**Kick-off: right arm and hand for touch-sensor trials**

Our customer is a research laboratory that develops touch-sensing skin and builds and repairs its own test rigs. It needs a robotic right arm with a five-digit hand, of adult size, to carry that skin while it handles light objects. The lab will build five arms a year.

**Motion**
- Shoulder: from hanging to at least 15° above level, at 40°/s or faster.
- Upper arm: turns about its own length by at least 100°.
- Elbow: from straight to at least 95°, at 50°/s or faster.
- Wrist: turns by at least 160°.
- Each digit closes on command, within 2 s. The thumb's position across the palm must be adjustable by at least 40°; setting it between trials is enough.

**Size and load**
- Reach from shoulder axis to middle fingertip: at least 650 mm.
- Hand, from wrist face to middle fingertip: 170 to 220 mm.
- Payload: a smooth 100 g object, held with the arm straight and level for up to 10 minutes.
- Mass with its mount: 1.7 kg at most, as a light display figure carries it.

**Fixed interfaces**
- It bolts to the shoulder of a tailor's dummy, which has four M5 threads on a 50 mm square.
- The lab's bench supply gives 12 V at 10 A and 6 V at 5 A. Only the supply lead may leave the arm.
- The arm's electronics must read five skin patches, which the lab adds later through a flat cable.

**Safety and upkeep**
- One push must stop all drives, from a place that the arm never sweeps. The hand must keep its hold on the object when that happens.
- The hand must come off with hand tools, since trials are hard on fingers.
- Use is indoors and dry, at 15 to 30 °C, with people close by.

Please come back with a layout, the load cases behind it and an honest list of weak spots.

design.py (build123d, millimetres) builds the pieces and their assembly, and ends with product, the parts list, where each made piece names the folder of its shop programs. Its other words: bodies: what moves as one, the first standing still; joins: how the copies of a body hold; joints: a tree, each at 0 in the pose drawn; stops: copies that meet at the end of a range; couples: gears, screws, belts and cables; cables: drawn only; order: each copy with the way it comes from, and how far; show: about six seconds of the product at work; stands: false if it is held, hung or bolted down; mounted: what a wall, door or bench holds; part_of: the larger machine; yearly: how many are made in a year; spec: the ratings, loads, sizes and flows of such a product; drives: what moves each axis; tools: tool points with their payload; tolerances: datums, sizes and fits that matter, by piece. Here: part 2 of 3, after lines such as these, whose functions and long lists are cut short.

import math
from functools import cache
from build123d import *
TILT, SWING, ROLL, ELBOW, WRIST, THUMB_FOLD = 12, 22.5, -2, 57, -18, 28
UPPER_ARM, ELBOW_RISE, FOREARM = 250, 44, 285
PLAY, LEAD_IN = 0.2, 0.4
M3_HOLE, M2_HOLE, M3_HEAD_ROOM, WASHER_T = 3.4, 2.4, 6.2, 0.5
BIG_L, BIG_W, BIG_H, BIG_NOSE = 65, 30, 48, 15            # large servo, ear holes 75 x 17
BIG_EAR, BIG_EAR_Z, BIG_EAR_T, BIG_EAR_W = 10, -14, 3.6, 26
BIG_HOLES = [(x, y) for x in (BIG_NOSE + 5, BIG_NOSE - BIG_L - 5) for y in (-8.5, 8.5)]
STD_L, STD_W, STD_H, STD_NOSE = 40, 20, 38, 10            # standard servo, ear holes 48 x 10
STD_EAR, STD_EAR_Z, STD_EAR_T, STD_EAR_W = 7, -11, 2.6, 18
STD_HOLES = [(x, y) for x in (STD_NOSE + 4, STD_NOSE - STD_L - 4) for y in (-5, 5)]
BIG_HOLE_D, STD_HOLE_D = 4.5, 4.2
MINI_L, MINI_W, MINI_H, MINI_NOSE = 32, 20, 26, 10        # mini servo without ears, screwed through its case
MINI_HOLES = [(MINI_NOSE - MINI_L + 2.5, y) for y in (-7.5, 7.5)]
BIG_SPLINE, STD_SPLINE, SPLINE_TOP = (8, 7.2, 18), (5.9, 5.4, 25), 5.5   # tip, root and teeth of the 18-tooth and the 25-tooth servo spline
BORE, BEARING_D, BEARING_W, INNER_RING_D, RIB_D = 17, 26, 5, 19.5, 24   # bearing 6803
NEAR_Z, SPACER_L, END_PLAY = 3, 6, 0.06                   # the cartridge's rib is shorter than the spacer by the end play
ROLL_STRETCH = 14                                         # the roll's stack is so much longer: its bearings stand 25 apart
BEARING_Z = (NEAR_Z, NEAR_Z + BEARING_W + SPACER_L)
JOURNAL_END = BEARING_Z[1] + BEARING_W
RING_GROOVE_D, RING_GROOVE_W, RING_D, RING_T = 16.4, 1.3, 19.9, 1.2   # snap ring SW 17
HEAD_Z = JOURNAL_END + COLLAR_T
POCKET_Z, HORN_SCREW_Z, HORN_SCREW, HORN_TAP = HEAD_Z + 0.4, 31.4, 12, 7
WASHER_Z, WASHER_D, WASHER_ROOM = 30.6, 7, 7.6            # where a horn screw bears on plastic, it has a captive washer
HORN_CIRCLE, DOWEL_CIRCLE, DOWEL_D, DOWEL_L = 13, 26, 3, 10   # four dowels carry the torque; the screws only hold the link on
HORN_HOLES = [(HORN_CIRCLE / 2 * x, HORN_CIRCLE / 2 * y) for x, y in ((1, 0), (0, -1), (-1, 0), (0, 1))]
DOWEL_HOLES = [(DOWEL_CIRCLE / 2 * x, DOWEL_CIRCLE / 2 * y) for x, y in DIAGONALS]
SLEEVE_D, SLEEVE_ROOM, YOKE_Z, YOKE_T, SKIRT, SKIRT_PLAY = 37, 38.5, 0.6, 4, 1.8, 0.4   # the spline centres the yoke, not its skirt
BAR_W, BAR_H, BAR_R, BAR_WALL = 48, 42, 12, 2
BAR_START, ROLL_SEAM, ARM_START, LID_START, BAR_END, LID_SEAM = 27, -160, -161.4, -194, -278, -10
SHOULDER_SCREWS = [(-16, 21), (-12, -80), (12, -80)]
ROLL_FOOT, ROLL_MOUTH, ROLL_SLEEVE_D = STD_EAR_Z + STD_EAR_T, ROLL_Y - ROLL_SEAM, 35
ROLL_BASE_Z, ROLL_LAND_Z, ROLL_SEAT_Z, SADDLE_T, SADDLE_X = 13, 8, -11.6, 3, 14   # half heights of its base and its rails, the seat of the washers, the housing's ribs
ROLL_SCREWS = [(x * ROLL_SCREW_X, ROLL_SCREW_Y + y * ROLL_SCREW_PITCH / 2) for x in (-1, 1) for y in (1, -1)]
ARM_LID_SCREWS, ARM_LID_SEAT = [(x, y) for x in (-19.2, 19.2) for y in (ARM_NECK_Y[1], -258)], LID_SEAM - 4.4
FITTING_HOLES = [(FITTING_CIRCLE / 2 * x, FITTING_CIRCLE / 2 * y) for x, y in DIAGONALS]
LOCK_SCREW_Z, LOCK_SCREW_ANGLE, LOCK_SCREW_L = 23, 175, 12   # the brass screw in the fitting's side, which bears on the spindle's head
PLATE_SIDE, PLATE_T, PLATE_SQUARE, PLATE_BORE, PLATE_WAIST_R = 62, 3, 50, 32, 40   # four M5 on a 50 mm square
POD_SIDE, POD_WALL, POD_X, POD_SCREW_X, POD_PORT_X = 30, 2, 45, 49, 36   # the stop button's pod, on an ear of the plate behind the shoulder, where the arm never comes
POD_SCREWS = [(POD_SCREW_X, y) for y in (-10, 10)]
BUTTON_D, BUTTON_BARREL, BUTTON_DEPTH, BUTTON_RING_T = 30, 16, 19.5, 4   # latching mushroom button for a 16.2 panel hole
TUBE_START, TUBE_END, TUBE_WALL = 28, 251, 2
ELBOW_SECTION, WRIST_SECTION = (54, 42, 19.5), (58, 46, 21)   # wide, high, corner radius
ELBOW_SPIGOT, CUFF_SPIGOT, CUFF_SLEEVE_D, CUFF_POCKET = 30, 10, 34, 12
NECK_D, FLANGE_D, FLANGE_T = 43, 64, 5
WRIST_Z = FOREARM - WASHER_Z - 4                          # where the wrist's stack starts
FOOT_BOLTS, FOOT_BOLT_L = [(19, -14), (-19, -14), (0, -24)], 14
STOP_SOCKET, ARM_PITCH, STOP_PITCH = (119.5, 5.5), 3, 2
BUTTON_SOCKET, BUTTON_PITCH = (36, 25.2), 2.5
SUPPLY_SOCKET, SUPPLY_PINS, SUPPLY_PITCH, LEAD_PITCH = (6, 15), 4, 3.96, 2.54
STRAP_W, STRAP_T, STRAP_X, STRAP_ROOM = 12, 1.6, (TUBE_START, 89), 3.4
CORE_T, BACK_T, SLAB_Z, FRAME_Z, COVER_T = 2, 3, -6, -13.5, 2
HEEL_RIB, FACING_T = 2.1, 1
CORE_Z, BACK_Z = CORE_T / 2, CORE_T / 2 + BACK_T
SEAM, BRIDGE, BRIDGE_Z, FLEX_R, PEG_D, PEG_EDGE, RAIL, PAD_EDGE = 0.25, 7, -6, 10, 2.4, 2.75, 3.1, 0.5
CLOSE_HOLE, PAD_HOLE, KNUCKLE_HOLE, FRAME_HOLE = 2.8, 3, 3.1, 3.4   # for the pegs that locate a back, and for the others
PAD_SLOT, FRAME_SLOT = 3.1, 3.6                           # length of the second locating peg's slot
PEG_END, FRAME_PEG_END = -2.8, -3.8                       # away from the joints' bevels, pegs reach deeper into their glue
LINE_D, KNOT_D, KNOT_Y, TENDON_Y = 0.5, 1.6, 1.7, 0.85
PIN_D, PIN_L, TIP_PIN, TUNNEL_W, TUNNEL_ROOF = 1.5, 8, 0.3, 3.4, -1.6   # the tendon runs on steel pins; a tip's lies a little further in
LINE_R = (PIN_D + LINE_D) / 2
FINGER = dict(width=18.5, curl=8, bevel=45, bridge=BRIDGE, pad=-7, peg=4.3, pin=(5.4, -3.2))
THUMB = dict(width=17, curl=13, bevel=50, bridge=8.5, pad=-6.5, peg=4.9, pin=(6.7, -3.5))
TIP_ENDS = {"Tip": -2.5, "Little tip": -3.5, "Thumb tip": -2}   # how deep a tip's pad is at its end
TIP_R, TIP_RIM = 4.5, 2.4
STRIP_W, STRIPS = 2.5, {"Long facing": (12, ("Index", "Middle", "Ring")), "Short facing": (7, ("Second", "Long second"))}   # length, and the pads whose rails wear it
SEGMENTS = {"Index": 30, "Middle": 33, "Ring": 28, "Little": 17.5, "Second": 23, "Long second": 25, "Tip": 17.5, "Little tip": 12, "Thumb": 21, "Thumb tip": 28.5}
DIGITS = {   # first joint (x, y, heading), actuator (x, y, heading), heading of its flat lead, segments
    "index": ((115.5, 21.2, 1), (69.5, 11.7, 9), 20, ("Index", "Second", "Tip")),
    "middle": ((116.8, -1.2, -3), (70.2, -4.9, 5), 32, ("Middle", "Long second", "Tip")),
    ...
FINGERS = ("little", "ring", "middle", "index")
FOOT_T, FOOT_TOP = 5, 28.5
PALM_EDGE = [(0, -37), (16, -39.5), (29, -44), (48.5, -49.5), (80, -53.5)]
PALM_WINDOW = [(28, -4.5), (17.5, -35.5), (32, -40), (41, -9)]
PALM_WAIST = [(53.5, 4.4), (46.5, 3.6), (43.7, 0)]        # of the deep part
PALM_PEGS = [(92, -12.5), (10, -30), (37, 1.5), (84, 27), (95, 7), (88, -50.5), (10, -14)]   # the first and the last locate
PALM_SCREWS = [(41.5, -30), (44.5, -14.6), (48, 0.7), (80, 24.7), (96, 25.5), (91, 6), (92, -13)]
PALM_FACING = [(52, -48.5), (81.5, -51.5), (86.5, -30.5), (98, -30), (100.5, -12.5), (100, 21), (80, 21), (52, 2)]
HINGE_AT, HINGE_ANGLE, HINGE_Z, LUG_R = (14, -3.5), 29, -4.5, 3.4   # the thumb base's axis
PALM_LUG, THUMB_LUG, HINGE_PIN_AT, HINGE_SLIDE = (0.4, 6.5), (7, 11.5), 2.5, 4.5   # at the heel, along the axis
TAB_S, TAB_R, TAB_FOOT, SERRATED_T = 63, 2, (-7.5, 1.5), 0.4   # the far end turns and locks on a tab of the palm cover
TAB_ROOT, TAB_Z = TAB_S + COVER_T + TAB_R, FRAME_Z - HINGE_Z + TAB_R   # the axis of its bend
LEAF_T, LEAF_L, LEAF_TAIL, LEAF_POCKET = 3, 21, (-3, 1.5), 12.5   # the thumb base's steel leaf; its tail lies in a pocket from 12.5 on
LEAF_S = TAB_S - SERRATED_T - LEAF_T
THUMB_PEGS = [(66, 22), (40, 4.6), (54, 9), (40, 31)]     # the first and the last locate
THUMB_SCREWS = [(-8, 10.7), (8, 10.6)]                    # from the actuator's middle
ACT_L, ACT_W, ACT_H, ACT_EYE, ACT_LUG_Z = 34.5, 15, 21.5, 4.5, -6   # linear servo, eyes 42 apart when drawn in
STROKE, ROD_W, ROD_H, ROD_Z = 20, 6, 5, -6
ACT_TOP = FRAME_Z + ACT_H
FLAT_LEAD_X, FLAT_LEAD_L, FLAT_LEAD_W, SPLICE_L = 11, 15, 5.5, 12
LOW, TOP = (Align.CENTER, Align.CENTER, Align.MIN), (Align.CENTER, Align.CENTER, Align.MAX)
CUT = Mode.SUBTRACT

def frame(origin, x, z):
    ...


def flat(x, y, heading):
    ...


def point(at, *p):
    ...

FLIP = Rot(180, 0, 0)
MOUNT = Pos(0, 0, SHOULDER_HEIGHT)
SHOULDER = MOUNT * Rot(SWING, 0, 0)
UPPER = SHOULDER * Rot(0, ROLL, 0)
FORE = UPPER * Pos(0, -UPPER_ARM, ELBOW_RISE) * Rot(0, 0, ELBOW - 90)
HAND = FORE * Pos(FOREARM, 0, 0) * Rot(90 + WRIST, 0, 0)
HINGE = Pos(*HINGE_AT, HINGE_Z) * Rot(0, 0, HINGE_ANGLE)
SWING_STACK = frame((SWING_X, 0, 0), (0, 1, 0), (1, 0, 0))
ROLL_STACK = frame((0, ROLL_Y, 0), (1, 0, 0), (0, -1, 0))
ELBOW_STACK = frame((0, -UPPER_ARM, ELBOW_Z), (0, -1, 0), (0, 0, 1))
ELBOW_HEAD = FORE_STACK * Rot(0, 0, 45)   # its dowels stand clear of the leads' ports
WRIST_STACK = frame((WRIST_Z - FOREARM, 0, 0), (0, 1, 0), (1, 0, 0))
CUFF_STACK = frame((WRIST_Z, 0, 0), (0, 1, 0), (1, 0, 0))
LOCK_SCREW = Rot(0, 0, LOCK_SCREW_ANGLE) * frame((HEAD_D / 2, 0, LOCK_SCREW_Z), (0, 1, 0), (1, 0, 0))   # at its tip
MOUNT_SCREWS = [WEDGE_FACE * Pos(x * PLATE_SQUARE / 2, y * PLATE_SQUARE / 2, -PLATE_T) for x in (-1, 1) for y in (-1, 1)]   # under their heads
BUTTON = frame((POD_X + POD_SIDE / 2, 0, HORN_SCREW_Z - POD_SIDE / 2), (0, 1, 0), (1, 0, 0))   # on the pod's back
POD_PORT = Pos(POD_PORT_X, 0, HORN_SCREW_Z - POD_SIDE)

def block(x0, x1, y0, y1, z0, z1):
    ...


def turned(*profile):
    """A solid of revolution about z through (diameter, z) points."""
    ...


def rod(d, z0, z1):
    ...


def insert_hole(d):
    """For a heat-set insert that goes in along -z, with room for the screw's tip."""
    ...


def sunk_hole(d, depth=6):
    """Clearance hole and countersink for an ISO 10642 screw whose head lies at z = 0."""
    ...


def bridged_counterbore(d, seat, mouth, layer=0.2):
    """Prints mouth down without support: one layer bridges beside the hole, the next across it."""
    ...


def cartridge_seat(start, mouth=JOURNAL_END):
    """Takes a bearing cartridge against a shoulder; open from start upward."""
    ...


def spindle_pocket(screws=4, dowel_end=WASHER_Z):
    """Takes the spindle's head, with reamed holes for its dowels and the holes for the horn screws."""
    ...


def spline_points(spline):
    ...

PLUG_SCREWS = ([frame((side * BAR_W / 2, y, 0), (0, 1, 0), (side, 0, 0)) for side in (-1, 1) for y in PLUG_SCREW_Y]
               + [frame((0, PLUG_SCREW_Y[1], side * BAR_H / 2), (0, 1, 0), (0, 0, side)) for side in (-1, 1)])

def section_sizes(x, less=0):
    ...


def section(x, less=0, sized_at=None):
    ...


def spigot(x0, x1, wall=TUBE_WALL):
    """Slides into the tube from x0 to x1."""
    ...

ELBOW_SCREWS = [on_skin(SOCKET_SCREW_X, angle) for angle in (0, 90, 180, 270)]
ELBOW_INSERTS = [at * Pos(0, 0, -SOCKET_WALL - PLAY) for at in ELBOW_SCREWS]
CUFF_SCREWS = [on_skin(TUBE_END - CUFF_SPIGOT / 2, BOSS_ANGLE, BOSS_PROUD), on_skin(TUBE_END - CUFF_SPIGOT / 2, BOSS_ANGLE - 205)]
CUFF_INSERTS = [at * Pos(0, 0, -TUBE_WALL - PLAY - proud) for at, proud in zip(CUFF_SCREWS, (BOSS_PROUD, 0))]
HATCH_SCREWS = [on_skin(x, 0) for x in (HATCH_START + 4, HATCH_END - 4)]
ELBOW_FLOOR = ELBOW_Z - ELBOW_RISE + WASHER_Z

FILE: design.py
# ================================================================ wrist
def make_cuff():
    neck = FOREARM - FLANGE_T - 0.6
    with BuildPart() as part:
        with BuildSketch(Plane.YZ.offset(neck)) as end:
            RectangleRounded(NECK_D + 1, NECK_D, NECK_D / 2 - 0.5)
        loft([section(TUBE_END), end.sketch], ruled=True)
        add(spigot(TUBE_END, TUBE_END - CUFF_SPIGOT))
        with BuildSketch(Plane.YZ.offset(TUBE_END - CUFF_SPIGOT)):   # hollow round the servo, but for two cheeks that take its torque and the screw bosses
            RectangleRounded(*section_sizes(TUBE_END - CUFF_SPIGOT, 2 * TUBE_WALL))
            with GridLocations(1, MINI_W + PLAY + TUBE_WALL, 1, 2):
                Rectangle(WRIST_SECTION[0], TUBE_WALL, mode=CUT)
            with Locations(*[(point(at, 0, 0, -2.5).Y, point(at, 0, 0, -2.5).Z) for at in CUFF_INSERTS]):
                Circle(5, mode=CUT)
        extrude(amount=WRIST_Z - TUBE_END + CUFF_SPIGOT, mode=CUT)
        with BuildSketch(Plane.YZ.offset(WRIST_Z)):   # between the cheeks it stays hollow on both sides of the cartridge's sleeve
            RectangleRounded(*section_sizes(TUBE_END, 2 * TUBE_WALL + 1))
            Rectangle(WRIST_SECTION[0], MINI_W + PLAY, mode=Mode.INTERSECT)
            Circle(CUFF_SLEEVE_D / 2, mode=CUT)
            with Locations(*MINI_HOLES):   # the bosses of the servo's screws
                Rectangle(MINI_W, 7, mode=CUT)
        extrude(amount=CUFF_POCKET, dir=(1, 0, 0), mode=CUT)
        with Locations(CUFF_STACK):
            add([cartridge_seat(0), rod(SLEEVE_ROOM, JOURNAL_END, HORN_SCREW_Z)], mode=CUT)
            with Locations(*[Pos(x, y) * FLIP for x, y in MINI_HOLES]):
                add(insert_hole(2), mode=CUT)
        with Locations(*CUFF_INSERTS):
            add([insert_hole(3), rod(4, 0, 1)], mode=CUT)
    return part.part


FLANGE_FACE = FOREARM - WRIST_Z
BOLT_SEAT, FLANGE_DOWEL_END = FLANGE_FACE - 3, HEAD_Z + DOWEL_L + 2


def make_wrist_flange():
    with BuildPart() as part:
        add(turned((0, POCKET_Z), (SLEEVE_D, POCKET_Z), (SLEEVE_D, FLANGE_FACE - FLANGE_T), (FLANGE_D - 2, FLANGE_FACE - FLANGE_T), (FLANGE_D, FLANGE_FACE - FLANGE_T + 1),
                   (FLANGE_D, FLANGE_FACE - LEAD_IN), (FLANGE_D - 2 * LEAD_IN, FLANGE_FACE), (0, FLANGE_FACE)))
        add(spindle_pocket(3, FLANGE_DOWEL_END), mode=CUT)
        with Locations(*HORN_HOLES[:3]):
            add(bridged_counterbore(WASHER_ROOM, WASHER_Z, FLANGE_FACE), mode=CUT)
        with BuildSketch(Plane.XY.offset(BOLT_SEAT)):   # the foot bolts' heads are captive
            with Locations(*[Pos(x, y) * Rot(0, 0, math.degrees(math.atan2(y, x)) + 90) for x, y in FOOT_BOLTS]):
                RegularPolygon((5.5 + PLAY) / 2, 6, major_radius=False)
        extrude(amount=-FLANGE_T, mode=CUT)
        with Locations(*FOOT_BOLTS):
            add(rod(M3_HOLE, BOLT_SEAT, FLANGE_FACE), mode=CUT)
    return part.part


# ================================================================ digits: each segment is a back, a rubber flexure and a pad
def style(segment):
    return THUMB if segment.startswith("Thumb") else FINGER


def is_tip(segment):
    return segment.lower().endswith("tip")


def joint_pegs(sizes, x):
    return [(x, side * (sizes["width"] / 2 - PEG_EDGE)) for side in (-1, 1)]


def segment_pegs(segment):
    sizes = style(segment)
    return joint_pegs(sizes, sizes["peg"]) + ([] if is_tip(segment) else joint_pegs(sizes, SEGMENTS[segment] - sizes["peg"]))


def tendon_pins(segment):
    """(x, z) of the pins across the bridges; the tendon runs between them and the core."""
    x, z = style(segment)["pin"]
    return [(x + TIP_PIN, z)] if is_tip(segment) else [(x, z), (SEGMENTS[segment] - x, z)]


def knot_holes(segment):
    return [(tendon_pins(segment)[0][0] - LINE_R, side * KNOT_Y) for side in (-1, 1)] if is_tip(segment) else []


def segment_plan(segment, start, end):
    """Outline with its window; a tip is rounded."""
    sizes, length = style(segment), SEGMENTS[segment]
    wide = sizes["width"] - 2 * RAIL
    with BuildSketch() as window:
        if is_tip(segment):
            with Locations((length - TIP_RIM, 0)):
                SlotOverall(length + wide, wide, align=(Align.MAX, Align.CENTER))
            split(bisect_by=Plane.YZ.offset(sizes["bridge"] + TIP_PIN), keep=Keep.TOP)
        else:
            with Locations((length / 2, 0)):
                Rectangle(length - 2 * sizes["bridge"], wide)
    with BuildSketch() as plan:
        with Locations(((start + end) / 2, 0)):
            Rectangle(end - start, sizes["width"])
        if is_tip(segment):
            fillet(plan.vertices().group_by(Axis.X)[-1], TIP_R)
        add(window.sketch, mode=CUT)
    return plan.sketch


@cache
def peg(end=PEG_END):
    return turned((0, CORE_Z), (PEG_D, CORE_Z), (PEG_D, end + 0.3), (PEG_D - 0.6, end), (0, end))


def peg_holes(pegs, slot, wide, knuckles=()):
    """A close hole for the first peg, and a slot towards it for the last, locate a back; the other pegs stand clear in their glue."""
    (x0, y0), *others, (x1, y1) = pegs
    with BuildSketch() as holes:
        with Locations(flat(x1, y1, math.degrees(math.atan2(y1 - y0, x1 - x0)))):
            SlotOverall(slot, CLOSE_HOLE)
        for d, places in ((CLOSE_HOLE, [(x0, y0)]), (wide, others), (KNUCKLE_HOLE, knuckles)):
            if places:
                with Locations(*places):
                    Circle(d / 2)
    return holes.sketch


def segment_back(segment):
    with BuildPart() as part:
        extrude(Pos(0, 0, CORE_Z) * segment_plan(segment, SEAM, SEGMENTS[segment] - SEAM * (not is_tip(segment))), amount=BACK_T, dir=(0, 0, 1))
        chamfer(part.faces().sort_by(Axis.Z)[-1].outer_wire().edges(), 0.5)
        with Locations(*segment_pegs(segment)):
            add(peg())
        if is_tip(segment):
            with Locations(*knot_holes(segment)):
                add(rod(KNOT_D, 0, BACK_Z), mode=CUT)
    return part.part


def bevel(sizes, reach=FRAME_Z - COVER_T - 1):
    """The notch under a joint, which closes as the joint bends."""
    slope, land = math.tan(math.radians(sizes["bevel"])), -1.9
    with BuildPart() as part:
        with BuildSketch(Plane.XZ):
            side = [(0.1 - land * slope, 0), (0.1 - land * slope, land), (0.1 - reach * slope, reach)]
            Polygon(*[(-x, z) for x, z in side], *side[::-1], align=None)
        extrude(amount=sizes["width"] / 2 + 3, both=True)
    return part.part


def tendon_way(segment):
    """Through a bridge: a pin's seat, open to the core, and a tunnel whose mouth is cut back so that the line touches only the pin."""
    sizes, (x, z) = style(segment), tendon_pins(segment)[0]
    floor, end = z - LINE_R - 0.4, sizes["bridge"] + 1
    with BuildPart() as part:
        with BuildSketch(Plane.XZ):
            Polygon((0, TUNNEL_ROOF), (0, sizes["pad"]), (x + PLAY, sizes["pad"]), (x + PLAY, floor), (end, floor), (end, TUNNEL_ROOF), align=None)
        extrude(amount=TUNNEL_W / 2, both=True)
        with BuildSketch(Plane.XZ):
            with Locations((x, 0)):
                SlotCenterToCenter(-2 * z, PIN_D + PLAY / 2, rotation=90)
        extrude(amount=(PIN_L + PLAY) / 2, both=True)
    return part.part


def tip_slope(segment):
    """Where the palm side of a tip starts to taper, with x along the taper, and the taper's length."""
    sizes = style(segment)
    start = sizes["bridge"] + TIP_PIN
    run, rise = SEGMENTS[segment] - start, TIP_ENDS[segment] - sizes["pad"]
    return Pos(start, 0, sizes["pad"]) * Rot(0, -math.degrees(math.atan2(rise, run)), 0), math.hypot(run, rise)


def segment_pad(segment):
    sizes, length, tip = style(segment), SEGMENTS[segment], is_tip(segment)
    with BuildPart() as part:
        extrude(Pos(0, 0, -CORE_Z) * segment_plan(segment, 0, length), amount=-sizes["pad"] - CORE_Z, dir=(0, 0, -1))
        if tip:
            with Locations(tip_slope(segment)[0]):
                add(block(0, 2 * length, -sizes["width"], sizes["width"], -length, 0), mode=CUT)
            with Locations(*knot_holes(segment)):
                add(rod(KNOT_D, 0, TUNNEL_ROOF), mode=CUT)
        else:
            chamfer(part.faces().sort_by(Axis.Z)[0].outer_wire().edges(), PAD_EDGE)
        blunt = block(0, sizes["bridge"] + 1, RAIL - sizes["width"] / 2, sizes["width"] / 2 - RAIL, BRIDGE_Z, sizes["pad"])
        with Locations(*[Pos(), Pos(length, 0) * Rot(0, 0, 180)][:1 if tip else 2]):
            add([bevel(sizes), tendon_way(segment), blunt], mode=CUT)
        extrude(peg_holes(segment_pegs(segment), PAD_SLOT, PAD_HOLE), amount=sizes["pad"], mode=CUT)
    return part.part


def facing(blank):
    """Soft white rubber, cemented to a face that grips"""
    with BuildPart() as part:
        extrude(blank, amount=FACING_T, dir=(0, 0, -1))
    return part.part


def strip_blank(name):
    with BuildSketch() as blank:
        RectangleRounded(STRIPS[name][0], STRIP_W, 0.5)
    return blank.sketch


def tip_facing_blank(segment):
    """A horseshoe on the taper, round the window."""
    (_, length), wide = tip_slope(segment), style(segment)["width"]
    with BuildSketch() as blank:
        with Locations((length - 0.3, 0)):
            Rectangle(length - 0.7, wide - 2 * PLAY, align=(Align.MAX, Align.CENTER))
        fillet(blank.vertices().group_by(Axis.X)[-1], TIP_R + PLAY)
        with Locations((length - TIP_RIM - 0.3, 0)):
            SlotOverall(2 * length + wide, wide - 2 * RAIL, align=(Align.MAX, Align.CENTER), mode=CUT)
    return blank.sketch


def flexure_blank(segment):
    """Flat: a tongue under the segment before, the hinge, and the core of its own segment."""
    sizes, length = style(segment), SEGMENTS[segment]
    with BuildSketch() as blank:
        add(segment_plan(segment, -sizes["bridge"], length if is_tip(segment) else length - sizes["bridge"] - PLAY))
        with Locations(*joint_pegs(sizes, sizes["peg"]), *joint_pegs(sizes, -sizes["peg"])):
            Circle(PEG_D / 2, mode=CUT)
        if is_tip(segment):
            with Locations(*knot_holes(segment)):
                Circle(KNOT_D / 2, mode=CUT)
    return blank.sketch


def segment_flexure(segment):
    """Hinge and return spring in one, heat-set straighter than it sits so that it keeps the tendon taut."""
    sizes, radius = style(segment), FLEX_R + CORE_Z
    run = radius * math.tan(math.radians(sizes["curl"] / 2))
    with BuildPart() as sheet:
        extrude(flexure_blank(segment), amount=CORE_Z, both=True)
    with BuildPart() as part:
        with BuildSketch(Plane.YZ.offset(run)):
            Rectangle(sizes["width"], CORE_T)
        revolve(axis=Axis((run, 0, -radius), (0, -1, 0)), revolution_arc=sizes["curl"])
        add(sheet.part.split(Plane.YZ.offset(run), Keep.TOP))
        with Locations(Rot(0, -sizes["curl"], 0)):
            add(sheet.part.split(Plane.YZ.offset(-run), Keep.BOTTOM))
    return part.part


def make_index_back(): return segment_back("Index")
def make_index_flexure(): return segment_flexure("Index")
def make_index_pad(): return segment_pad("Index")
def make_middle_back(): return segment_back("Middle")
def make_middle_flexure(): return segment_flexure("Middle")
def make_middle_pad(): return segment_pad("Middle")
def make_ring_back(): return segment_back("Ring")
def make_ring_flexure(): return segment_flexure("Ring")
def make_ring_pad(): return segment_pad("Ring")
def make_little_back(): return segment_back("Little")
def make_little_flexure(): return segment_flexure("Little")
def make_little_pad(): return segment_pad("Little")
def make_second_back(): return segment_back("Second")
def make_second_flexure(): return segment_flexure("Second")
def make_second_pad(): return segment_pad("Second")
def make_long_second_back(): return segment_back("Long second")
def make_long_second_flexure(): return segment_flexure("Long second")
def make_long_second_pad(): return segment_pad("Long second")
def make_tip_back(): return segment_back("Tip")
def make_tip_flexure(): return segment_flexure("Tip")
def make_tip_pad(): return segment_pad("Tip")
def make_little_tip_back(): return segment_back("Little tip")
def make_little_tip_flexure(): return segment_flexure("Little tip")
def make_little_tip_pad(): return segment_pad("Little tip")
def make_thumb_back(): return segment_back("Thumb")
def make_thumb_flexure(): return segment_flexure("Thumb")
def make_thumb_pad(): return segment_pad("Thumb")
def make_thumb_tip_back(): return segment_back("Thumb tip")
def make_thumb_tip_flexure(): return segment_flexure("Thumb tip")
def make_thumb_tip_pad(): return segment_pad("Thumb tip")
def make_long_facing(): return facing(strip_blank("Long facing"))
def make_short_facing(): return facing(strip_blank("Short facing"))
def make_tip_facing(): return facing(tip_facing_blank("Tip"))
def make_little_tip_facing(): return facing(tip_facing_blank("Little tip"))
def make_thumb_tip_facing(): return facing(tip_facing_blank("Thumb tip"))


# ================================================================ palm and thumb base
def knuckle(digit):
    return flat(*DIGITS[digit][0])


def actuator(digit):
    return flat(*DIGITS[digit][1])


def xy(at, x, y):
    return tuple(point(at, x, y))[:2]


def knuckle_pegs(digit):
    sizes = style(DIGITS[digit][3][0])
    return [xy(knuckle(digit), *p) for p in joint_pegs(sizes, -sizes["peg"])]


def palm_front(short):
    """The outline round the four knuckles, which ends short of their axes."""
    half, corners = FINGER["width"] / 2, [(-BRIDGE - PLAY, -1), (-short, -1), (-short, 1), (-BRIDGE - PLAY, 1)]
    points = [xy(knuckle(f), x, side * half) for f in FINGERS for x, side in corners][1:-1]
    return [p for p, q in zip(points, [None] + points) if p != q]


def case_opening():
    """Most of the play lies behind: the tendon draws a case against the wall towards its knuckle, so its pull never crosses the opening."""
    with BuildSketch() as opening:
        with Locations((-PLAY / 2, 0)):
            Rectangle(ACT_L + 2 * PLAY, ACT_W + 2 * PLAY)
    return opening.sketch


def actuator_openings():
    """The four cases lie so close that they share one opening, with ribs only where these are thick enough."""
    with BuildSketch() as openings:
        with Locations(*[actuator(f) for f in FINGERS]):
            add(case_opening())
        for f, x0, x1 in (("little", -15, -7), ("ring", -13, -3), ("middle", -17, 8)):
            with Locations(actuator(f) * Pos((x0 + x1) / 2, ACT_W / 2)):
                Rectangle(x1 - x0, 5)
        with Locations(actuator("index") * Pos(-ACT_L / 2 - 1.5 * PLAY + 2.5, ACT_W / 2)):
            Rectangle(5, 5)
    return openings.sketch


def palm_plan(short, edge=-1):
    with BuildSketch() as plan:
        Polygon(*PALM_EDGE, *palm_front(short), xy(HINGE, 71.4 - 1.8 * edge, edge), xy(HINGE, -2, edge), (FOOT_T, xy(HINGE, -2, edge)[1]), (FOOT_T, FOOT_TOP), (0, FOOT_TOP), align=None)
        Polygon(*PALM_WINDOW, align=None, mode=CUT)
    return plan.sketch


def palm_deep_plan(start):
    """Where the frame is deep enough to house the actuators; it leaves the thumb base room to fold."""
    with BuildSketch() as plan:
        Polygon(*start, *palm_front(SEAM), xy(HINGE, 73.2, -1), xy(HINGE, 44, -1), *PALM_WAIST, PALM_WINDOW[3], PALM_WINDOW[2], align=None)
    return plan.sketch


def make_palm_back():
    with BuildPart() as part:
        extrude(Pos(0, 0, CORE_Z) * palm_plan(SEAM, -0.2), amount=BACK_T, dir=(0, 0, 1))
        chamfer(part.faces().sort_by(Axis.Z)[-1].outer_wire().edges(), 0.5)
        extrude(actuator_openings(), amount=ACT_TOP, dir=(0, 0, 1), mode=CUT)
        with Locations(*PALM_PEGS):
            add(peg(FRAME_PEG_END))
        with Locations(*[p for f in FINGERS for p in knuckle_pegs(f)]):
            add(peg())
    return part.part


def palm_core_blank():
    with BuildSketch() as blank:
        add(palm_plan(BRIDGE + PLAY))
        add(actuator_openings(), mode=CUT)
        for f, x0 in (("little", -7), ("ring", -3), ("middle", 8)):   # the thin ribs are left out
            with Locations(actuator(f) * Pos((x0 + 14) / 2, ACT_W / 2 + 1)):
                Rectangle(14 - x0, 6, mode=CUT)
        with Locations(*PALM_PEGS):
            Circle(PEG_D / 2, mode=CUT)
    return blank.sketch


def make_palm_core():
    with BuildPart() as part:
        extrude(palm_core_blank(), amount=CORE_Z, both=True)
    return part.part


@cache
def actuator_ways():
    """Under the core: the rod's channel, and the seat of the rear lug with its insert."""
    eye = -ACT_L / 2 - ACT_EYE
    with BuildPart() as part:
        add(block(0, ACT_L / 2 + STROKE + 11, -ROD_W / 2 - 0.4, ROD_W / 2 + 0.4, FRAME_Z, ROD_Z + ROD_H / 2 + 1.1))
        add(block(eye, 0, -3.8, 3.8, FRAME_Z, ACT_LUG_Z))
        with Locations((eye, 0)):
            add([rod(7.6, FRAME_Z, ACT_LUG_Z), rod(3.5, ACT_LUG_Z, 0)])
    return part.part


def along_hinge(s):
    """On the thumb base's axis, with z along it."""
    return frame((s, 0, 0), (0, 0, 1), (1, 0, 0))


def lug(s0, s1, side):
    with BuildPart() as part:
        with BuildSketch(Plane.YZ.offset(s0)):
            Circle(LUG_R)
            Polygon((0, -LUG_R), (0, LUG_R), (side, -HINGE_Z - CORE_Z), (side * 6, -HINGE_Z - CORE_Z), (side * 6, 0), align=None)
        extrude(amount=s1 - s0, dir=(1, 0, 0))
    return part.part


HOLLOW_X, HOLLOW_Y, HOLLOW_Z = -25.5, FINGER["width"] / 2 + 0.5, -9   # from its knuckle: the little finger is short, and needs this room to close


def make_palm_frame():
    with BuildPart() as part:
        extrude(Pos(0, 0, -CORE_Z) * palm_plan(SEAM), amount=-SLAB_Z - CORE_Z, dir=(0, 0, -1))
        extrude(Pos(0, 0, SLAB_Z) * palm_deep_plan([PALM_WINDOW[1], (FOOT_T, -29), (0, -29), *PALM_EDGE]), amount=SLAB_Z - FRAME_Z, dir=(0, 0, -1))
        with BuildSketch(Plane.XY.offset(FRAME_Z)):   # deepens the rail beside the window
            Polygon((0, -29), *PALM_EDGE[:3], (30.8, -44.5), PALM_WINDOW[2], PALM_WINDOW[1], (FOOT_T, -29), align=None)
        extrude(amount=HEEL_RIB, dir=(0, 0, -1))
        with BuildSketch(Plane.YZ):   # the foot that bolts to the flange
            Circle(FLANGE_D / 2 - 1)
            with Locations((FOOT_TOP, SLAB_Z)):
                Rectangle(FLANGE_D, FLANGE_D, align=Align.MAX, mode=Mode.INTERSECT)
        extrude(amount=FOOT_T)
        with BuildSketch(Plane.XZ.offset(8)):
            Polygon((FOOT_T, SLAB_Z), (FOOT_T, SLAB_Z - 13), (FOOT_T + 13, SLAB_Z), align=None)
        extrude(amount=3, dir=(0, -1, 0))
        with Locations(*[frame((0, y, z), (0, 1, 0), (1, 0, 0)) for y, z in FOOT_BOLTS]):
            add(rod(M3_HOLE, 0, FOOT_T), mode=CUT)
        with Locations(HINGE):
            add(lug(*PALM_LUG, -1))
            add([block(PALM_LUG[1], THUMB_LUG[1] + HINGE_SLIDE + 1, -LUG_R - 0.4, 1, -10, 5), block(42, TAB_ROOT + 0.5, -10, 1, -10, 5),
                 block(TAB_ROOT, TAB_ROOT + 16, -LUG_R - 0.4, 1, -10, 5)], mode=CUT)   # room for the thumb base's lug, for the tab and for the hinge screw's key
            with Locations(along_hinge(0)):
                add(rod(3.2, HINGE_PIN_AT, 10), mode=CUT)
        extrude(actuator_openings(), amount=-FRAME_Z, dir=(0, 0, -1), mode=CUT)
        with Locations(*[actuator(f) for f in FINGERS]):
            add(actuator_ways(), mode=CUT)
        with Locations(*[knuckle(f) for f in FINGERS]):
            add(bevel(FINGER), mode=CUT)
        with Locations(knuckle("little")):
            add(block(HOLLOW_X, 0, -20, HOLLOW_Y, HOLLOW_Z, FRAME_Z), mode=CUT)
        extrude(peg_holes(PALM_PEGS, FRAME_SLOT, FRAME_HOLE, [p for f in FINGERS for p in knuckle_pegs(f)]), amount=-4, mode=CUT)
        with Locations(*[knuckle(f) * Pos(*p) for f in FINGERS for p in joint_pegs(FINGER, -FINGER["peg"])]):   # no knife edge where these holes meet the bevel
            add(block(0, FINGER["peg"], (PLAY - KNUCKLE_HOLE) / 2, (KNUCKLE_HOLE - PLAY) / 2, -2.2, -4), mode=CUT)
        with Locations(*[Pos(x, y, FRAME_Z) * FLIP for x, y in PALM_SCREWS]):
            add(insert_hole(2), mode=CUT)
    return part.part


def palm_cover_plan():
    half = FINGER["width"] / 2
    hollow = [xy(knuckle("little"), HOLLOW_X, y) for y in (-half - 3, HOLLOW_Y)]
    front = [xy(knuckle(f), FRAME_Z - 1, side * half) for f, side in (("ring", -1), ("ring", 1), ("index", -1), ("index", 1))]
    root = [xy(HINGE, TAB_ROOT, y) for y in (TAB_FOOT[1], TAB_FOOT[0] - COVER_T)]
    with BuildSketch() as plan:
        Polygon((33, -45.1), PALM_EDGE[3], *hollow, *front, xy(HINGE, 78, -4), xy(HINGE, TAB_ROOT + 3, TAB_FOOT[1]), *root, *PALM_WAIST, PALM_WINDOW[3], (33, -36.5), align=None)
        fillet([v for v in plan.vertices() if min(math.dist((v.X, v.Y), p) for p in root) > 1], 2)
    return plan.sketch


def tab_outline():
    """Seen along the thumb base's axis."""
    with BuildSketch() as outline:
        with BuildLine():
            eye = CenterArc((0, 0), LUG_R, -15, 165)
            Polyline(eye @ 1, (TAB_FOOT[0], TAB_Z + 1), (TAB_FOOT[0], TAB_Z), (TAB_FOOT[1], TAB_Z), eye @ 0)
        make_face()
        Circle(M3_HOLE / 2, mode=CUT)
    return outline.sketch


def make_palm_cover():   # aluminium: it bridges the actuators' opening, ties the knuckles to the heel and carries the thumb base's lock
    with BuildPart() as tab:
        with BuildSketch(Plane.YZ.offset(TAB_S)):
            add(tab_outline())
        extrude(amount=COVER_T, dir=(1, 0, 0))
        revolve(tab.faces().sort_by(Axis.Z)[0], Axis((TAB_ROOT, 0, TAB_Z), (0, -1, 0)), 90)
    with BuildPart() as part:
        extrude(Pos(0, 0, FRAME_Z) * palm_cover_plan(), amount=COVER_T, dir=(0, 0, -1))
        add(HINGE * tab.part)
        with Locations(*[Pos(x, y, FRAME_Z - COVER_T) * FLIP for x, y in PALM_SCREWS]):
            add(sunk_hole(2), mode=CUT)
    return part.part


def palm_facing_blank():
    with BuildSketch() as blank:
        Polygon(*PALM_FACING, align=None)
        fillet(blank.vertices(), 2)
        with Locations(*PALM_SCREWS[-2:]):
            Circle(2.5, mode=CUT)
    return blank.sketch


def make_palm_facing(): return facing(palm_facing_blank())

def hinge_leaf_blank():
    with BuildSketch() as blank:
        Circle(LUG_R)
        with Locations((0, LEAF_TAIL[0])):
            Rectangle(LEAF_L, LEAF_TAIL[1] - LEAF_TAIL[0], align=Align.MIN)
        fillet(blank.vertices().group_by(Axis.X)[-1], 1)
    return blank.sketch


def make_hinge_leaf():   # tapped for the hinge screw, so that the lock needs no nut and clamps no plastic
    with BuildPart() as part:
        extrude(hinge_leaf_blank(), amount=LEAF_T)
        add(rod(3, 0, LEAF_T), mode=CUT)
    return part.part


THUMB_HEEL, THUMB_CORNER, THUMB_WEB, THUMB_NOTCH = (1, 4), (15.5, 25), (65.5, 2.5), 2.5
THUMB_BLEND_L, THUMB_BLEND_W, THUMB_BLEND_ANGLE = 60, 3, 12


def thumb_plan(edge, short):
    """The thumb base: x along its hinge, y away from it. edge: how near this layer comes to the hinge."""
    half, at = THUMB["width"] / 2, knuckle("thumb")
    lobe = [(THUMB_WEB[0] + 1.3 * (THUMB_WEB[1] - edge), edge)]
    with BuildSketch() as plan:
        Polygon((THUMB_HEEL[0], edge), *lobe, THUMB_WEB, xy(at, -10, -half), xy(at, -short, -half), xy(at, -short, half), THUMB_CORNER, THUMB_HEEL, align=None)
        fillet(plan.vertices().sort_by(Axis.Y)[-1], 1.5)
    return plan.sketch


def thumb_deep_plan():
    with BuildSketch() as plan:
        add(thumb_plan(1.5, THUMB_NOTCH))
        with Locations(actuator("thumb") * Pos(-27, -ACT_W / 2 - 1.8)):
            Rectangle(100, 40, align=Align.MIN, mode=Mode.INTERSECT)
        with Locations(actuator("thumb") * Pos(ACT_L / 2 + 1.8, -ROD_W / 2 - 2)):
            Rectangle(50, 20, align=(Align.MIN, Align.MAX), mode=CUT)
    return plan.sketch


def thumb_opening():
    return actuator("thumb") * case_opening()


def make_thumb_base_back():
    edge = -4.1
    with BuildPart() as part:
        extrude(Pos(0, 0, CORE_Z) * thumb_plan(edge, SEAM), amount=BACK_T, dir=(0, 0, 1))
        chamfer(part.faces().sort_by(Axis.Z)[-1].edges(), 0.5)
        with Locations(Pos(0, edge, BACK_Z - 1) * Rot(THUMB_FOLD, 0, 0)):   # undercut: it stops against the palm's edge
            add(block(0, 80, -5, 0, -5, 0), mode=CUT)
        with Locations(Pos(0, edge + THUMB_BLEND_W, BACK_Z) * Rot(THUMB_BLEND_ANGLE, 0, 0)):   # the blend along the seam
            add(block(0, THUMB_BLEND_L, -5, 0, 0, 5), mode=CUT)
        extrude(thumb_opening(), amount=ACT_TOP, mode=CUT)
        with Locations(*THUMB_PEGS):
            add(peg(FRAME_PEG_END))
        with Locations(*knuckle_pegs("thumb")):
            add(peg())
    return part.part


def thumb_core_blank():
    with BuildSketch() as blank:
        add(thumb_plan(-1.4, THUMB["bridge"] + PLAY))
        add(thumb_opening(), mode=CUT)
        with Locations(*THUMB_PEGS):
            Circle(PEG_D / 2, mode=CUT)
    return blank.sketch


def make_thumb_base_core():
    with BuildPart() as part:
        extrude(thumb_core_blank(), amount=CORE_Z, both=True)
    return part.part


def make_thumb_base_frame():
    with BuildPart() as part:
        extrude(Pos(0, 0, -CORE_Z) * thumb_plan(1.5, THUMB_NOTCH), amount=4, dir=(0, 0, -1))
        extrude(Pos(0, 0, -CORE_Z) * thumb_deep_plan(), amount=-FRAME_Z - CORE_Z, dir=(0, 0, -1))
        with Locations((0, 0, HINGE_Z)):
            add([lug(*THUMB_LUG, 1), block(LEAF_S - 2, LEAF_S + LEAF_T + 2, LEAF_POCKET, LEAF_L + 4, LEAF_TAIL[0] - 2, 0)])
            s0, s1, under, over = LEAF_S - PLAY / 2, LEAF_S + LEAF_T + PLAY / 2, LEAF_TAIL[0] - PLAY / 2, LEAF_TAIL[1] + PLAY / 2
            add(block(s0, s1, 0, LEAF_L + PLAY, under, over), mode=CUT)
            add([block(-10, THUMB_LUG[0], -1, LUG_R + 0.4, -10, 5), block(s0, 80, -1, 6.5, -10, 5), block(s0, 80, 0, LEAF_POCKET, -10, over)], mode=CUT)   # room for the palm's lug and tab
            with Locations(along_hinge(0)):
                add(rod(3.3, *THUMB_LUG), mode=CUT)
        extrude(thumb_opening(), amount=FRAME_Z, mode=CUT)
        with Locations(actuator("thumb")):
            add(actuator_ways(), mode=CUT)
            with Locations(*[Pos(x, y, FRAME_Z) * FLIP for x, y in THUMB_SCREWS]):
                add(insert_hole(2), mode=CUT)
        with Locations(knuckle("thumb")):
            add(bevel(THUMB), mode=CUT)
        extrude(peg_holes(THUMB_PEGS, FRAME_SLOT, FRAME_HOLE, knuckle_pegs("thumb")), amount=-5, mode=CUT)
    return part.part


def make_thumb_base_cover():
    with BuildPart() as part:
        extrude(Pos(0, 0, FRAME_Z) * thumb_deep_plan(), amount=COVER_T, dir=(0, 0, -1))
        with Locations(knuckle("thumb")):
            add(block(FRAME_Z - 4, 5, -20, 20, FRAME_Z - 5, 0), mode=CUT)
        fillet(part.edges().filter_by(Axis.Z).sort_by(Axis.Y)[-1], 1.5)
        chamfer(part.faces().sort_by(Axis.Z)[0].edges(), 0.6)
        with Locations(*[actuator("thumb") * Pos(x, y, FRAME_Z - COVER_T) * FLIP for x, y in THUMB_SCREWS]):
            add(sunk_hole(2), mode=CUT)
    return part.part


# ================================================================ bought units
def servo_shaft(d, play=0):
    """The output inside its case, held by the hub of its last gear"""
    return turned((0, 0), (d, 0), (d, play - 4), (d + 4, play - 4), (d + 4, -6), (0, -6))


def servo_case(length, width, height, nose, ear_z, ear_t, ears, holes, hole_d, shaft_d):
    with BuildPart() as part:
        for z0, z1, less in ((-height, -height + 5, 0), (-height + 5, -height + 5.4, 0.3), (-height + 5.4, ear_z - 3.4, 0), (ear_z - 3.4, ear_z - 3, 0.3), (ear_z - 3, -2, 0)):
            with BuildSketch(Plane.XY.offset(z0)):
                with Locations((nose - length / 2, 0)):
                    RectangleRounded(length - 2 * less, width - 2 * less, 2 - less)
            extrude(amount=z1 - z0)
        with BuildSketch(Plane.XY.offset(-2)):   # the gear cover
            with Locations((-nose / 2, 0)):
                SlotOverall(nose + width - 4, width - 4)
        extrude(amount=2)
        extrude(Pos(0, 0, ear_z) * ears, amount=ear_t)
        add(block(nose, nose + 2, -3, 3, -height + 1, -height + 5))   # the lead's grommet
        with Locations(*holes):
            add(rod(hole_d, ear_z, ear_z + ear_t), mode=CUT)
        add(servo_shaft(shaft_d + 0.1, 0.05), mode=CUT)
    return part.part


@cache
def make_large_servo():
    with BuildSketch() as ears:
        with Locations((BIG_NOSE - BIG_L / 2, 0)):
            RectangleRounded(BIG_L + 2 * BIG_EAR, BIG_EAR_W, 2)
    return servo_case(BIG_L, BIG_W, BIG_H, BIG_NOSE, BIG_EAR_Z, BIG_EAR_T, ears.sketch, BIG_HOLES, BIG_HOLE_D, BIG_SPLINE[0])


def make_standard_servo():
    with BuildSketch() as ears:
        with Locations((STD_NOSE - STD_L / 2, 0)):
            RectangleRounded(STD_L + 2 * STD_EAR, STD_EAR_W, 3.5)
    return servo_case(STD_L, STD_W, STD_H, STD_NOSE, STD_EAR_Z, STD_EAR_T, ears.sketch, STD_HOLES, STD_HOLE_D, STD_SPLINE[0])


def make_mini_servo():
    with BuildPart() as part:
        with BuildSketch():
            with Locations((MINI_NOSE - MINI_L / 2, 0)):
                RectangleRounded(MINI_L, MINI_W, 2)
            with Locations(*MINI_HOLES):
                Circle(M2_HOLE / 2, mode=CUT)
        extrude(amount=-MINI_H)
        add(block(MINI_NOSE, MINI_NOSE + 2, -3, 3, 1 - MINI_H, 5 - MINI_H))   # the lead's grommet
        add(servo_shaft(STD_SPLINE[0] + 0.1, 0.05), mode=CUT)
    return part.part


def make_servo_output(spline):
    with BuildPart() as part:
        add(servo_shaft(spline[0]))
        with BuildSketch():
            Polygon(*spline_points(spline), align=None)
        extrude(amount=SPLINE_TOP)
    return part.part


def make_linear_servo():
    eye = -ACT_L / 2 - ACT_EYE
    with BuildPart() as part:
        add(block(-ACT_L / 2, ACT_L / 2, -ACT_W / 2, ACT_W / 2, FRAME_Z, ACT_TOP))
        chamfer(part.faces().sort_by(Axis.Z)[-1].edges(), 0.5)
        with BuildSketch(Plane.XZ.offset(1.5 - ACT_W / 2)):   # the seam of its side cover
            with Locations((0, (FRAME_Z + ACT_TOP) / 2)):
                Rectangle(ACT_L, ACT_H)
                RectangleRounded(ACT_L - 0.6, ACT_H - 0.6, 1, mode=CUT)
        extrude(amount=0.15, both=True, mode=CUT)
        with Locations((-8, 4.5, ACT_TOP)):   # and the dimple beside it
            add(turned((0, 0), (1.6, 0), (0.8, -0.5), (0, -0.5)), mode=CUT)
        with BuildSketch(Plane.XY.offset(ACT_LUG_Z)):
            with Locations((eye + 3, 0)):
                SlotOverall(13, 7)
            with Locations((eye, 0)):
                Circle(1.55, mode=CUT)
        extrude(amount=-3)
        add(block(-ACT_L / 2 + 3, ACT_L / 2, -ROD_W / 2 - 0.05, ROD_W / 2 + 0.05, ROD_Z - ROD_H / 2 - 0.05, ROD_Z + ROD_H / 2 + 0.05), mode=CUT)
    return part.part


ROD_EYE = 42 - ACT_L / 2 - ACT_EYE


def make_linear_servo_rod():
    """As it lies when drawn right in."""
    with BuildPart() as part:
        add(block(-ACT_L / 2 + 3, ROD_EYE + 2.5, -ROD_W / 2, ROD_W / 2, ROD_Z - ROD_H / 2, ROD_Z + ROD_H / 2))
        fillet(part.edges().filter_by(Axis.Z).group_by(Axis.X)[-1], 2)
        with Locations((ROD_EYE, 0)):
            add(rod(3, 0, FRAME_Z), mode=CUT)
    return part.part


SPLICE_Z = 2.2


def make_flat_lead():
    """The amber flexible circuit that arches back from the top of a linear servo."""
    with BuildPart() as part:
        with BuildSketch(Plane.XZ):
            with BuildLine():
                FilletPolyline((0, 0), (0, 2.8), (-6, 2.8), (-FLAT_LEAD_L + 2, SPLICE_Z), (-FLAT_LEAD_L - 2, SPLICE_Z), radius=2)
            trace(line_width=0.3)
        extrude(amount=FLAT_LEAD_W / 2, both=True)
    return part.part


def make_splice():
    """Heat-shrink sleeve where the flat lead meets its three wires."""
    with BuildPart() as part:
        for x, wide, high in ((0, FLAT_LEAD_W + 1.3, 2.4), (-SPLICE_L / 2, FLAT_LEAD_W + 1, 3.4), (-SPLICE_L, 4.6, 3.6)):
            with BuildSketch(Plane.YZ.offset(x - FLAT_LEAD_L)):
                with Locations((0, SPLICE_Z)):
                    RectangleRounded(wide, high, 1)
        loft(ruled=True)
        add(block(-FLAT_LEAD_L - 2, 0, -FLAT_LEAD_W / 2, FLAT_LEAD_W / 2, SPLICE_Z - 0.15, SPLICE_Z + 0.15), mode=CUT)
    return part.part


def strap(x):
    """Hook-and-loop tape round the forearm and the leads on its far side, its end lapped over the top."""
    wide, high, corner = section_sizes(x + STRAP_W)
    with BuildPart() as part:
        with BuildSketch(Plane.YZ.offset(x)):
            with Locations((STRAP_ROOM / 2, 0)):
                RectangleRounded(wide + STRAP_ROOM + 4 * STRAP_T, high + 4 * STRAP_T, corner + 2 * STRAP_T)
            with Locations((1, high / 2 - 3)):
                Rectangle(30, 10, align=(Align.CENTER, Align.MIN), mode=Mode.INTERSECT)
            with Locations(Pos(-9, high / 2 + STRAP_T) * Rot(0, 0, 8)):
                Rectangle(10, STRAP_T, align=(Align.MAX, Align.MIN))
            with Locations((STRAP_ROOM / 2, 0)):
                RectangleRounded(wide + STRAP_ROOM + 2 * STRAP_T, high + 2 * STRAP_T, corner + STRAP_T)
                RectangleRounded(wide + STRAP_ROOM, high, corner, mode=CUT)
        extrude(amount=STRAP_W)
    return part.part


def make_elbow_strap(): return strap(STRAP_X[0])
def make_forearm_strap(): return strap(STRAP_X[1])


def make_harness_tie():
    with BuildPart() as part:
        with BuildSketch():
            Circle(5.6)
            with Locations((7.5, 0)):
                Rectangle(5.5, 5)
            with Locations(Pos(9, 0) * Rot(0, 0, 8)):
                Rectangle(14, 1.2, align=(Align.MIN, Align.CENTER))
            Circle(4.4, mode=CUT)
        extrude(amount=2.3, both=True)
    return part.part


def make_harness_sleeve():
    """White tape round the five leads, beside the tie."""
    return turned((8.8, 3), (9.6, 3), (9.6, 12), (8.8, 12))


def plug_and_socket(pins, pitch, wide, high):
    """Keyed header with the lead's plug on it."""
    half = pins * pitch / 2
    with BuildPart() as part:
        add(block(-wide / 2, wide / 2, -half - 0.2, half + 0.2, 0, 3.2))
        add(block(-wide / 2, -wide / 2 + 0.9, pitch / 2 - half, half - pitch / 2, 0, high - 4))
        add(block(-wide / 2 + 0.9, wide / 2 - 0.3, -half, half, 3.2, high))
        with Locations((0.3, 0, high)), GridLocations(1, pitch, 1, pins):
            Box(2, 1.8, 2, align=TOP, mode=CUT)
    return part.part


def make_lead_socket(): return plug_and_socket(3, LEAD_PITCH, 5.8, 15)                 # KK 254
def make_stop_socket(): return plug_and_socket(3, STOP_PITCH, 4.5, 8)                  # PH
def make_button_socket(): return plug_and_socket(2, BUTTON_PITCH, 5.8, 10)            # XH
def make_supply_socket(): return plug_and_socket(SUPPLY_PINS, SUPPLY_PITCH, 8.5, 16)   # VH


def make_skin_socket():
    """Takes the touch skin's flat cable from above"""
    with BuildPart() as part:
        add(block(-2, 2, -6.5, 6.5, 0, 6))
        add(block(-0.3, 0.3, -4.6, 4.6, 2, 7), mode=CUT)
    return part.part


def make_arm_socket():
    """Micro-Fit header with the lead's latched plug in it."""
    with BuildPart() as part:
        add([block(-4.8, 4.8, -3.9, 3.4, 0, 9.9), block(-3.4, 3.4, -3.9, 3.4, 9.9, 17), block(-1.7, 1.7, -5.3, -3.9, 6, 16)])
        with Locations((0, 0, 17)), GridLocations(ARM_PITCH, ARM_PITCH, 2, 2):
            Box(2.4, 2.4, 2, align=TOP, mode=CUT)
    return part.part


def make_lead_stop():
    """A small tie drawn tight round a lead and cut short: too big to pass the port."""
    with BuildPart() as part:
        with BuildSketch():
            Circle(2.8)
            with Locations((3.8, 0)):
                Rectangle(3, 4)
            Circle(1.8, mode=CUT)
        extrude(amount=1.25, both=True)
    return part.part


def make_supply_plug():   # MR30
    with BuildPart() as part:
        with BuildSketch():
            SlotOverall(12.5, 5.2)
        extrude(amount=16)
        with Locations(*[(x, 0, 16) for x in (-3.5, 0, 3.5)]):
            Cylinder(1, 6, align=TOP, mode=CUT)
    return part.part


def make_stop_switch():
    with BuildPart() as part:
        add([block(-6.5, 6.5, -4, 4, -13, -3), block(-5, 5, -0.4, 0.4, -18, -13), rod(6, -3, 5), turned((0, 5), (2.7, 5), (3.2, 13.5), (2, 14.7), (0, 14.7))])
        with BuildSketch():
            RegularPolygon(4, 6, major_radius=False)
        extrude(amount=1.6)
    return part.part


def make_switch_sleeve():
    """Heat-shrink sleeve over the toggle's lugs."""
    with BuildPart() as part:
        for z, wide, high in ((-13, 11.4, 3), (-18.5, 11.4, 3), (-22, 5, 3.6)):
            with BuildSketch(Plane.XY.offset(z)):
                RectangleRounded(wide, high, 1)
        loft(ruled=True)
        add([block(-5, 5, -0.4, 0.4, -18, -13), rod(2.8, -18, -22)], mode=CUT)
    return part.part


def make_stop_button():
    """The panel's face lies at z = 0"""
    with BuildPart() as part:
        with BuildSketch(Plane.XZ):
            with BuildLine():
                dome = EllipticalCenterArc((0, 16), BUTTON_D / 2, 4, start_angle=0, arc_size=90)
                Polyline(dome @ 1, (0, 10), (8, 10), (BUTTON_D / 2, 11), dome @ 0)
            make_face()
        revolve(axis=Axis.Z)
        add([rod(BUTTON_BARREL, -8, 10), rod(21, 0, 4), rod(14.5, 4 - BUTTON_DEPTH, -8)])
        with Locations((0, 0, -BUTTON_DEPTH)), GridLocations(6, 1, 2, 1):
            Box(0.5, 2.8, 4, align=LOW)
    return part.part


def make_button_ring():
    with BuildPart() as part:
        with BuildSketch():
            Circle(10)
            Circle(BUTTON_BARREL / 2, mode=CUT)
            with PolarLocations(10, 4):
                Rectangle(1.6, 2, mode=CUT)
        extrude(amount=-BUTTON_RING_T)
    return part.part


def make_inner_ring():
    return turned((BORE + 0.4, 0), (INNER_RING_D, 0), (INNER_RING_D, BEARING_W), (BORE + 0.4, BEARING_W), (BORE, BEARING_W - 0.2), (BORE, 0.2))


def make_outer_ring():
    seal, ring = INNER_RING_D + 0.2, RIB_D - 0.2
    return turned((seal, 0.3), (ring, 0.3), (ring, 0), (BEARING_D - 0.4, 0), (BEARING_D, 0.2), (BEARING_D, BEARING_W - 0.2), (BEARING_D - 0.4, BEARING_W), (ring, BEARING_W),
                  (ring, BEARING_W - 0.3), (seal, BEARING_W - 0.3))


def make_snap_ring():
    with BuildPart() as part:
        with BuildSketch():
            Circle(RING_D / 2)
            Circle(RING_GROOVE_D / 2, mode=CUT)
            Rectangle(RING_D, 3, align=(Align.MIN, Align.CENTER), mode=CUT)
        extrude(amount=-RING_T)
    return part.part


def screw(d, length, head, key):
    """head: (diameter, z) points from the top down to the shank; key: the socket's width."""
    with BuildPart() as part:
        add(turned((0, head[0][1]), *head, (d, 0.12 * d - length), (0.76 * d, -length), (0, -length)))
        with BuildSketch(Plane.XY.offset(head[0][1])):
            RegularPolygon(key / 2, 6, major_radius=False)
        extrude(amount=-0.4 * d, mode=CUT)
    return part.part


def make_cap_screw(d, length):
    head, key = {2: (3.8, 1.5), 3: (5.5, 2.5)}[d]
    return screw(d, length, [(head - 0.5, d), (head, 0.9 * d), (head, 0), (d, 0)], key)


def make_washer_screw(length):
    """The origin lies under its captive washer."""
    return Pos(0, 0, WASHER_T) * make_cap_screw(3, length) + rod(WASHER_D, 0, WASHER_T)


def make_button_screw(d, length):
    return screw(d, length, [(0.9 * d, 0.55 * d), (1.5 * d, 0.35 * d), (1.9 * d, 0.09 * d), (1.9 * d, 0), (d, 0)], {2.5: 1.5, 5: 3}[d])


def make_sunk_screw(d, length):
    return screw(d, length, [(2.24 * d, 0), (d, -0.62 * d)], {2: 1.3, 3: 2}[d])


def make_lock_screw():
    with BuildPart() as part:
        add(turned((0, 2.4), (2.6, 2.3), (4.6, 1.9), (5.6, 1.3), (5.6, 0), (3, 0), (3, 0.4 - LOCK_SCREW_L), (2.3, -LOCK_SCREW_L), (0, -LOCK_SCREW_L)))
        add([block(-1.5, 1.5, -0.35, 0.35, 1, 3), block(-0.35, 0.35, -1.5, 1.5, 1, 3)], mode=CUT)
    return part.part


def hexagon(high):
    with BuildPart() as part:
        with BuildSketch():
            RegularPolygon(5.5 / 2, 6, major_radius=False)
        extrude(amount=high)
    return part.part


def make_foot_bolt():
    with BuildPart() as part:
        add([hexagon(2), turned((0, 0), (3, 0), (3, 0.4 - FOOT_BOLT_L), (2.3, -FOOT_BOLT_L), (0, -FOOT_BOLT_L))])
    return part.part


def make_locknut():
    with BuildPart() as part:
        add([hexagon(2.4), turned((0, 2.4), (5.2, 2.4), (4.4, 4), (0, 4))])
        add(rod(3, 0, 4), mode=CUT)
    return part.part


def make_serrated_washer():
    """Its stock of 0.4, without the twist of its teeth, which bite into leaf and tab"""
    with BuildPart() as part:
        with BuildSketch():
            Circle(3)
            Circle(1.6, mode=CUT)
            with PolarLocations(3, 9):
                Rectangle(1.6, 0.3, mode=CUT)
        extrude(amount=SERRATED_T)
    return part.part


def make_washer():
    return turned((3.2, 0), (WASHER_D, 0), (WASHER_D, WASHER_T), (3.2, WASHER_T))


def make_insert(d, length):
    return turned((d, 0), (d + 1, 0), (d + 1, -length), (d, -length))


def make_dowel(d, length):
    edge = d / 10
    return turned((0, 0), (d - 2 * edge, 0), (d, edge), (d, length - edge), (d - 2 * edge, length), (0, length))


# ================================================================ where each copy sits
COPIES = {}   # piece: [(copy, body, station, place)]


def fit(piece, body, station, *places):
    for at in places:
        COPIES.setdefault(piece, []).append((f"{piece}-{len(COPIES.get(piece, [])) + 1}", body, station, at))


def named(piece, station=None):
    return [copy for copy, _, where, _ in COPIES[piece] if station in (None, where)]


def one(piece, station):
    return named(piece, station)[0]


def copies(piece, shape):
    return [at * shape for *_, at in COPIES[piece]]


def spots(at, points, z=0):
    return [at * Pos(x, y, z) for x, y in points]


# the four arm joints: the body and stack that hold the servo, the body and stack that turn with its output
ARM_JOINTS = {
    "swing": ("shoulder", SHOULDER * SWING_STACK, "mount", MOUNT * SWING_STACK),
    "roll": ("shoulder", SHOULDER * ROLL_STACK, "upper arm", UPPER * ROLL_STACK),
    "elbow": ("upper arm", UPPER * ELBOW_STACK, "forearm", FORE * ELBOW_HEAD),
    "wrist": ("forearm", FORE * CUFF_STACK, "palm", HAND * WRIST_STACK),
}
STACKS = {   # spindle, spacer, cartridge, and how much longer they are
    "swing": ("Spindle", "Bearing spacer", "Bearing cartridge", 0),
    "roll": ("Roll spindle", "Roll spacer", "Roll cartridge", ROLL_STRETCH),
    "elbow": ("Spindle", "Bearing spacer", "Bearing cartridge", 0),
    "wrist": ("Small spindle", "Bearing spacer", "Bearing cartridge", 0),
}
for joint, (holder, held, turner, turns) in ARM_JOINTS.items():
    shaft, spacer, shell, stretch = STACKS[joint]
    for z, side in ((BEARING_Z[0], "near"), (BEARING_Z[1] + stretch, "far")):
        fit("Outer ring", holder, f"{joint} {side}", held * Pos(0, 0, z))
        fit("Inner ring", turner, f"{joint} {side}", turns * Pos(0, 0, z))
    fit(shaft, turner, joint, turns)
    fit(spacer, turner, joint, turns * Pos(0, 0, NEAR_Z + BEARING_W))
    fit("Snap ring", turner, joint, turns * Pos(0, 0, NEAR_Z))
    fit("Dowel", turner, joint, *spots(turns, DOWEL_HOLES, HEAD_Z + stretch))
    fit(shell, holder, joint, held)
    if joint == "swing":
        fit("Horn screw", turner, joint, *spots(turns, HORN_HOLES, HORN_SCREW_Z))
    else:
        fit("Washer screw", turner, joint, *spots(turns, HORN_HOLES[:3 if joint == "wrist" else 4], WASHER_Z + stretch))
    fit(f"{joint.title()} servo", holder, joint, held)
    fit(f"{joint.title()} servo output", turner, joint, turns)
    if joint in ("swing", "elbow"):
        fit("Bearing yoke", holder, joint, held)
        fit("Yoke screw", holder, joint, *spots(held, BIG_HOLES))
        for x, y in BIG_HOLES:
            fit("Insert", holder, "upper arm" if joint == "elbow" else "shoulder lid" if y < 0 else "shoulder", held * Pos(x, y, BIG_EAR_Z))

BASE = MOUNT * SWING_STACK
fit("Backing plate", "mount", "mount", BASE)
fit("Shoulder fitting", "mount", "mount", BASE)
fit("Sunk screw", "mount", "plate", *spots(BASE, FITTING_HOLES, HORN_SCREW_Z + PLATE_T))
fit("Lock screw", "mount", "mount", BASE * LOCK_SCREW * Pos(0, 0, LOCK_SCREW_L))
fit("Mounting screw", "mount", "mount", *[BASE * at * FLIP for at in MOUNT_SCREWS])
fit("Stop pod", "mount", "pod", BASE)
fit("Insert", "mount", "pod", *spots(BASE, POD_SCREWS, HORN_SCREW_Z))
fit("Sunk screw", "mount", "pod", *spots(BASE, POD_SCREWS, HORN_SCREW_Z + PLATE_T))
fit("Stop button", "mount", "pod", BASE * BUTTON)
fit("Button ring", "mount", "pod", BASE * BUTTON * Pos(0, 0, -POD_WALL))
fit("Lead stop", "mount", "pod", BASE * POD_PORT * Pos(0, 0, POD_WALL + 1.5))
fit("Shoulder hub", "shoulder", "shoulder", SHOULDER * SWING_STACK)
fit("Shoulder shell", "shoulder", "shoulder", SHOULDER)
fit("Shoulder lid", "shoulder", "shoulder", SHOULDER)
fit("Insert", "shoulder", "shoulder", *[at * FLIP for at in spots(SHOULDER, SHOULDER_SCREWS)])
fit("Lid screw", "shoulder", "shoulder", *[at * FLIP for at in spots(SHOULDER, SHOULDER_SCREWS, -5)])
fit("Roll yoke", "shoulder", "roll", SHOULDER * ROLL_STACK)
fit("Insert", "shoulder", "roll yoke", *[at * FLIP for at in spots(SHOULDER * ROLL_STACK, STD_HOLES, ROLL_FOOT)])
fit("Ear screw", "shoulder", "roll", *[at * FLIP for at in spots(SHOULDER * ROLL_STACK, STD_HOLES, STD_EAR_Z)])
fit("Insert", "shoulder", "shoulder", *[at * FLIP for at in spots(SHOULDER, ROLL_SCREWS, ROLL_LAND_Z)])
fit("Roll screw", "shoulder", "shoulder", *[at * FLIP for at in spots(SHOULDER, ROLL_SCREWS, ROLL_SEAT_Z)])
for piece in ("Roll plug", "Upper arm", "Upper arm lid"):
    fit(piece, "upper arm", "upper arm", UPPER)
fit("Insert", "upper arm", "plug", *[UPPER * at * Pos(0, 0, -BAR_WALL - PLAY / 2) for at in PLUG_SCREWS])
fit("Sunk screw", "upper arm", "plug", *[UPPER * at for at in PLUG_SCREWS])
fit("Insert", "upper arm", "upper arm", *[at * FLIP for at in spots(UPPER, ARM_LID_SCREWS, LID_SEAM)])
fit("Lid screw", "upper arm", "upper arm", *[at * FLIP for at in spots(UPPER, ARM_LID_SCREWS, ARM_LID_SEAT)])

for piece in ("Elbow housing", "Elbow cap", "Forearm tube", "Hatch", "Cuff", "Elbow strap", "Forearm strap"):
    fit(piece, "forearm", "forearm", FORE)
fit("Insert", "forearm", "elbow housing", *[FORE * at for at in ELBOW_INSERTS])
fit("Sunk screw", "forearm", "elbow housing", *[FORE * at for at in ELBOW_SCREWS])
fit("Insert", "forearm", "cuff", *[FORE * at for at in CUFF_INSERTS])
fit("Sunk screw", "forearm", "cuff", *[FORE * at for at in CUFF_SCREWS])
fit("Small insert", "forearm", "hatch", *[FORE * at * Pos(0, 0, -TUBE_WALL - 0.1) for at in HATCH_SCREWS])
fit("Cover screw", "forearm", "hatch", *[FORE * at for at in HATCH_SCREWS])
fit("Small insert", "forearm", "cap", FORE * Pos(0, 0, ELBOW_FLOOR))
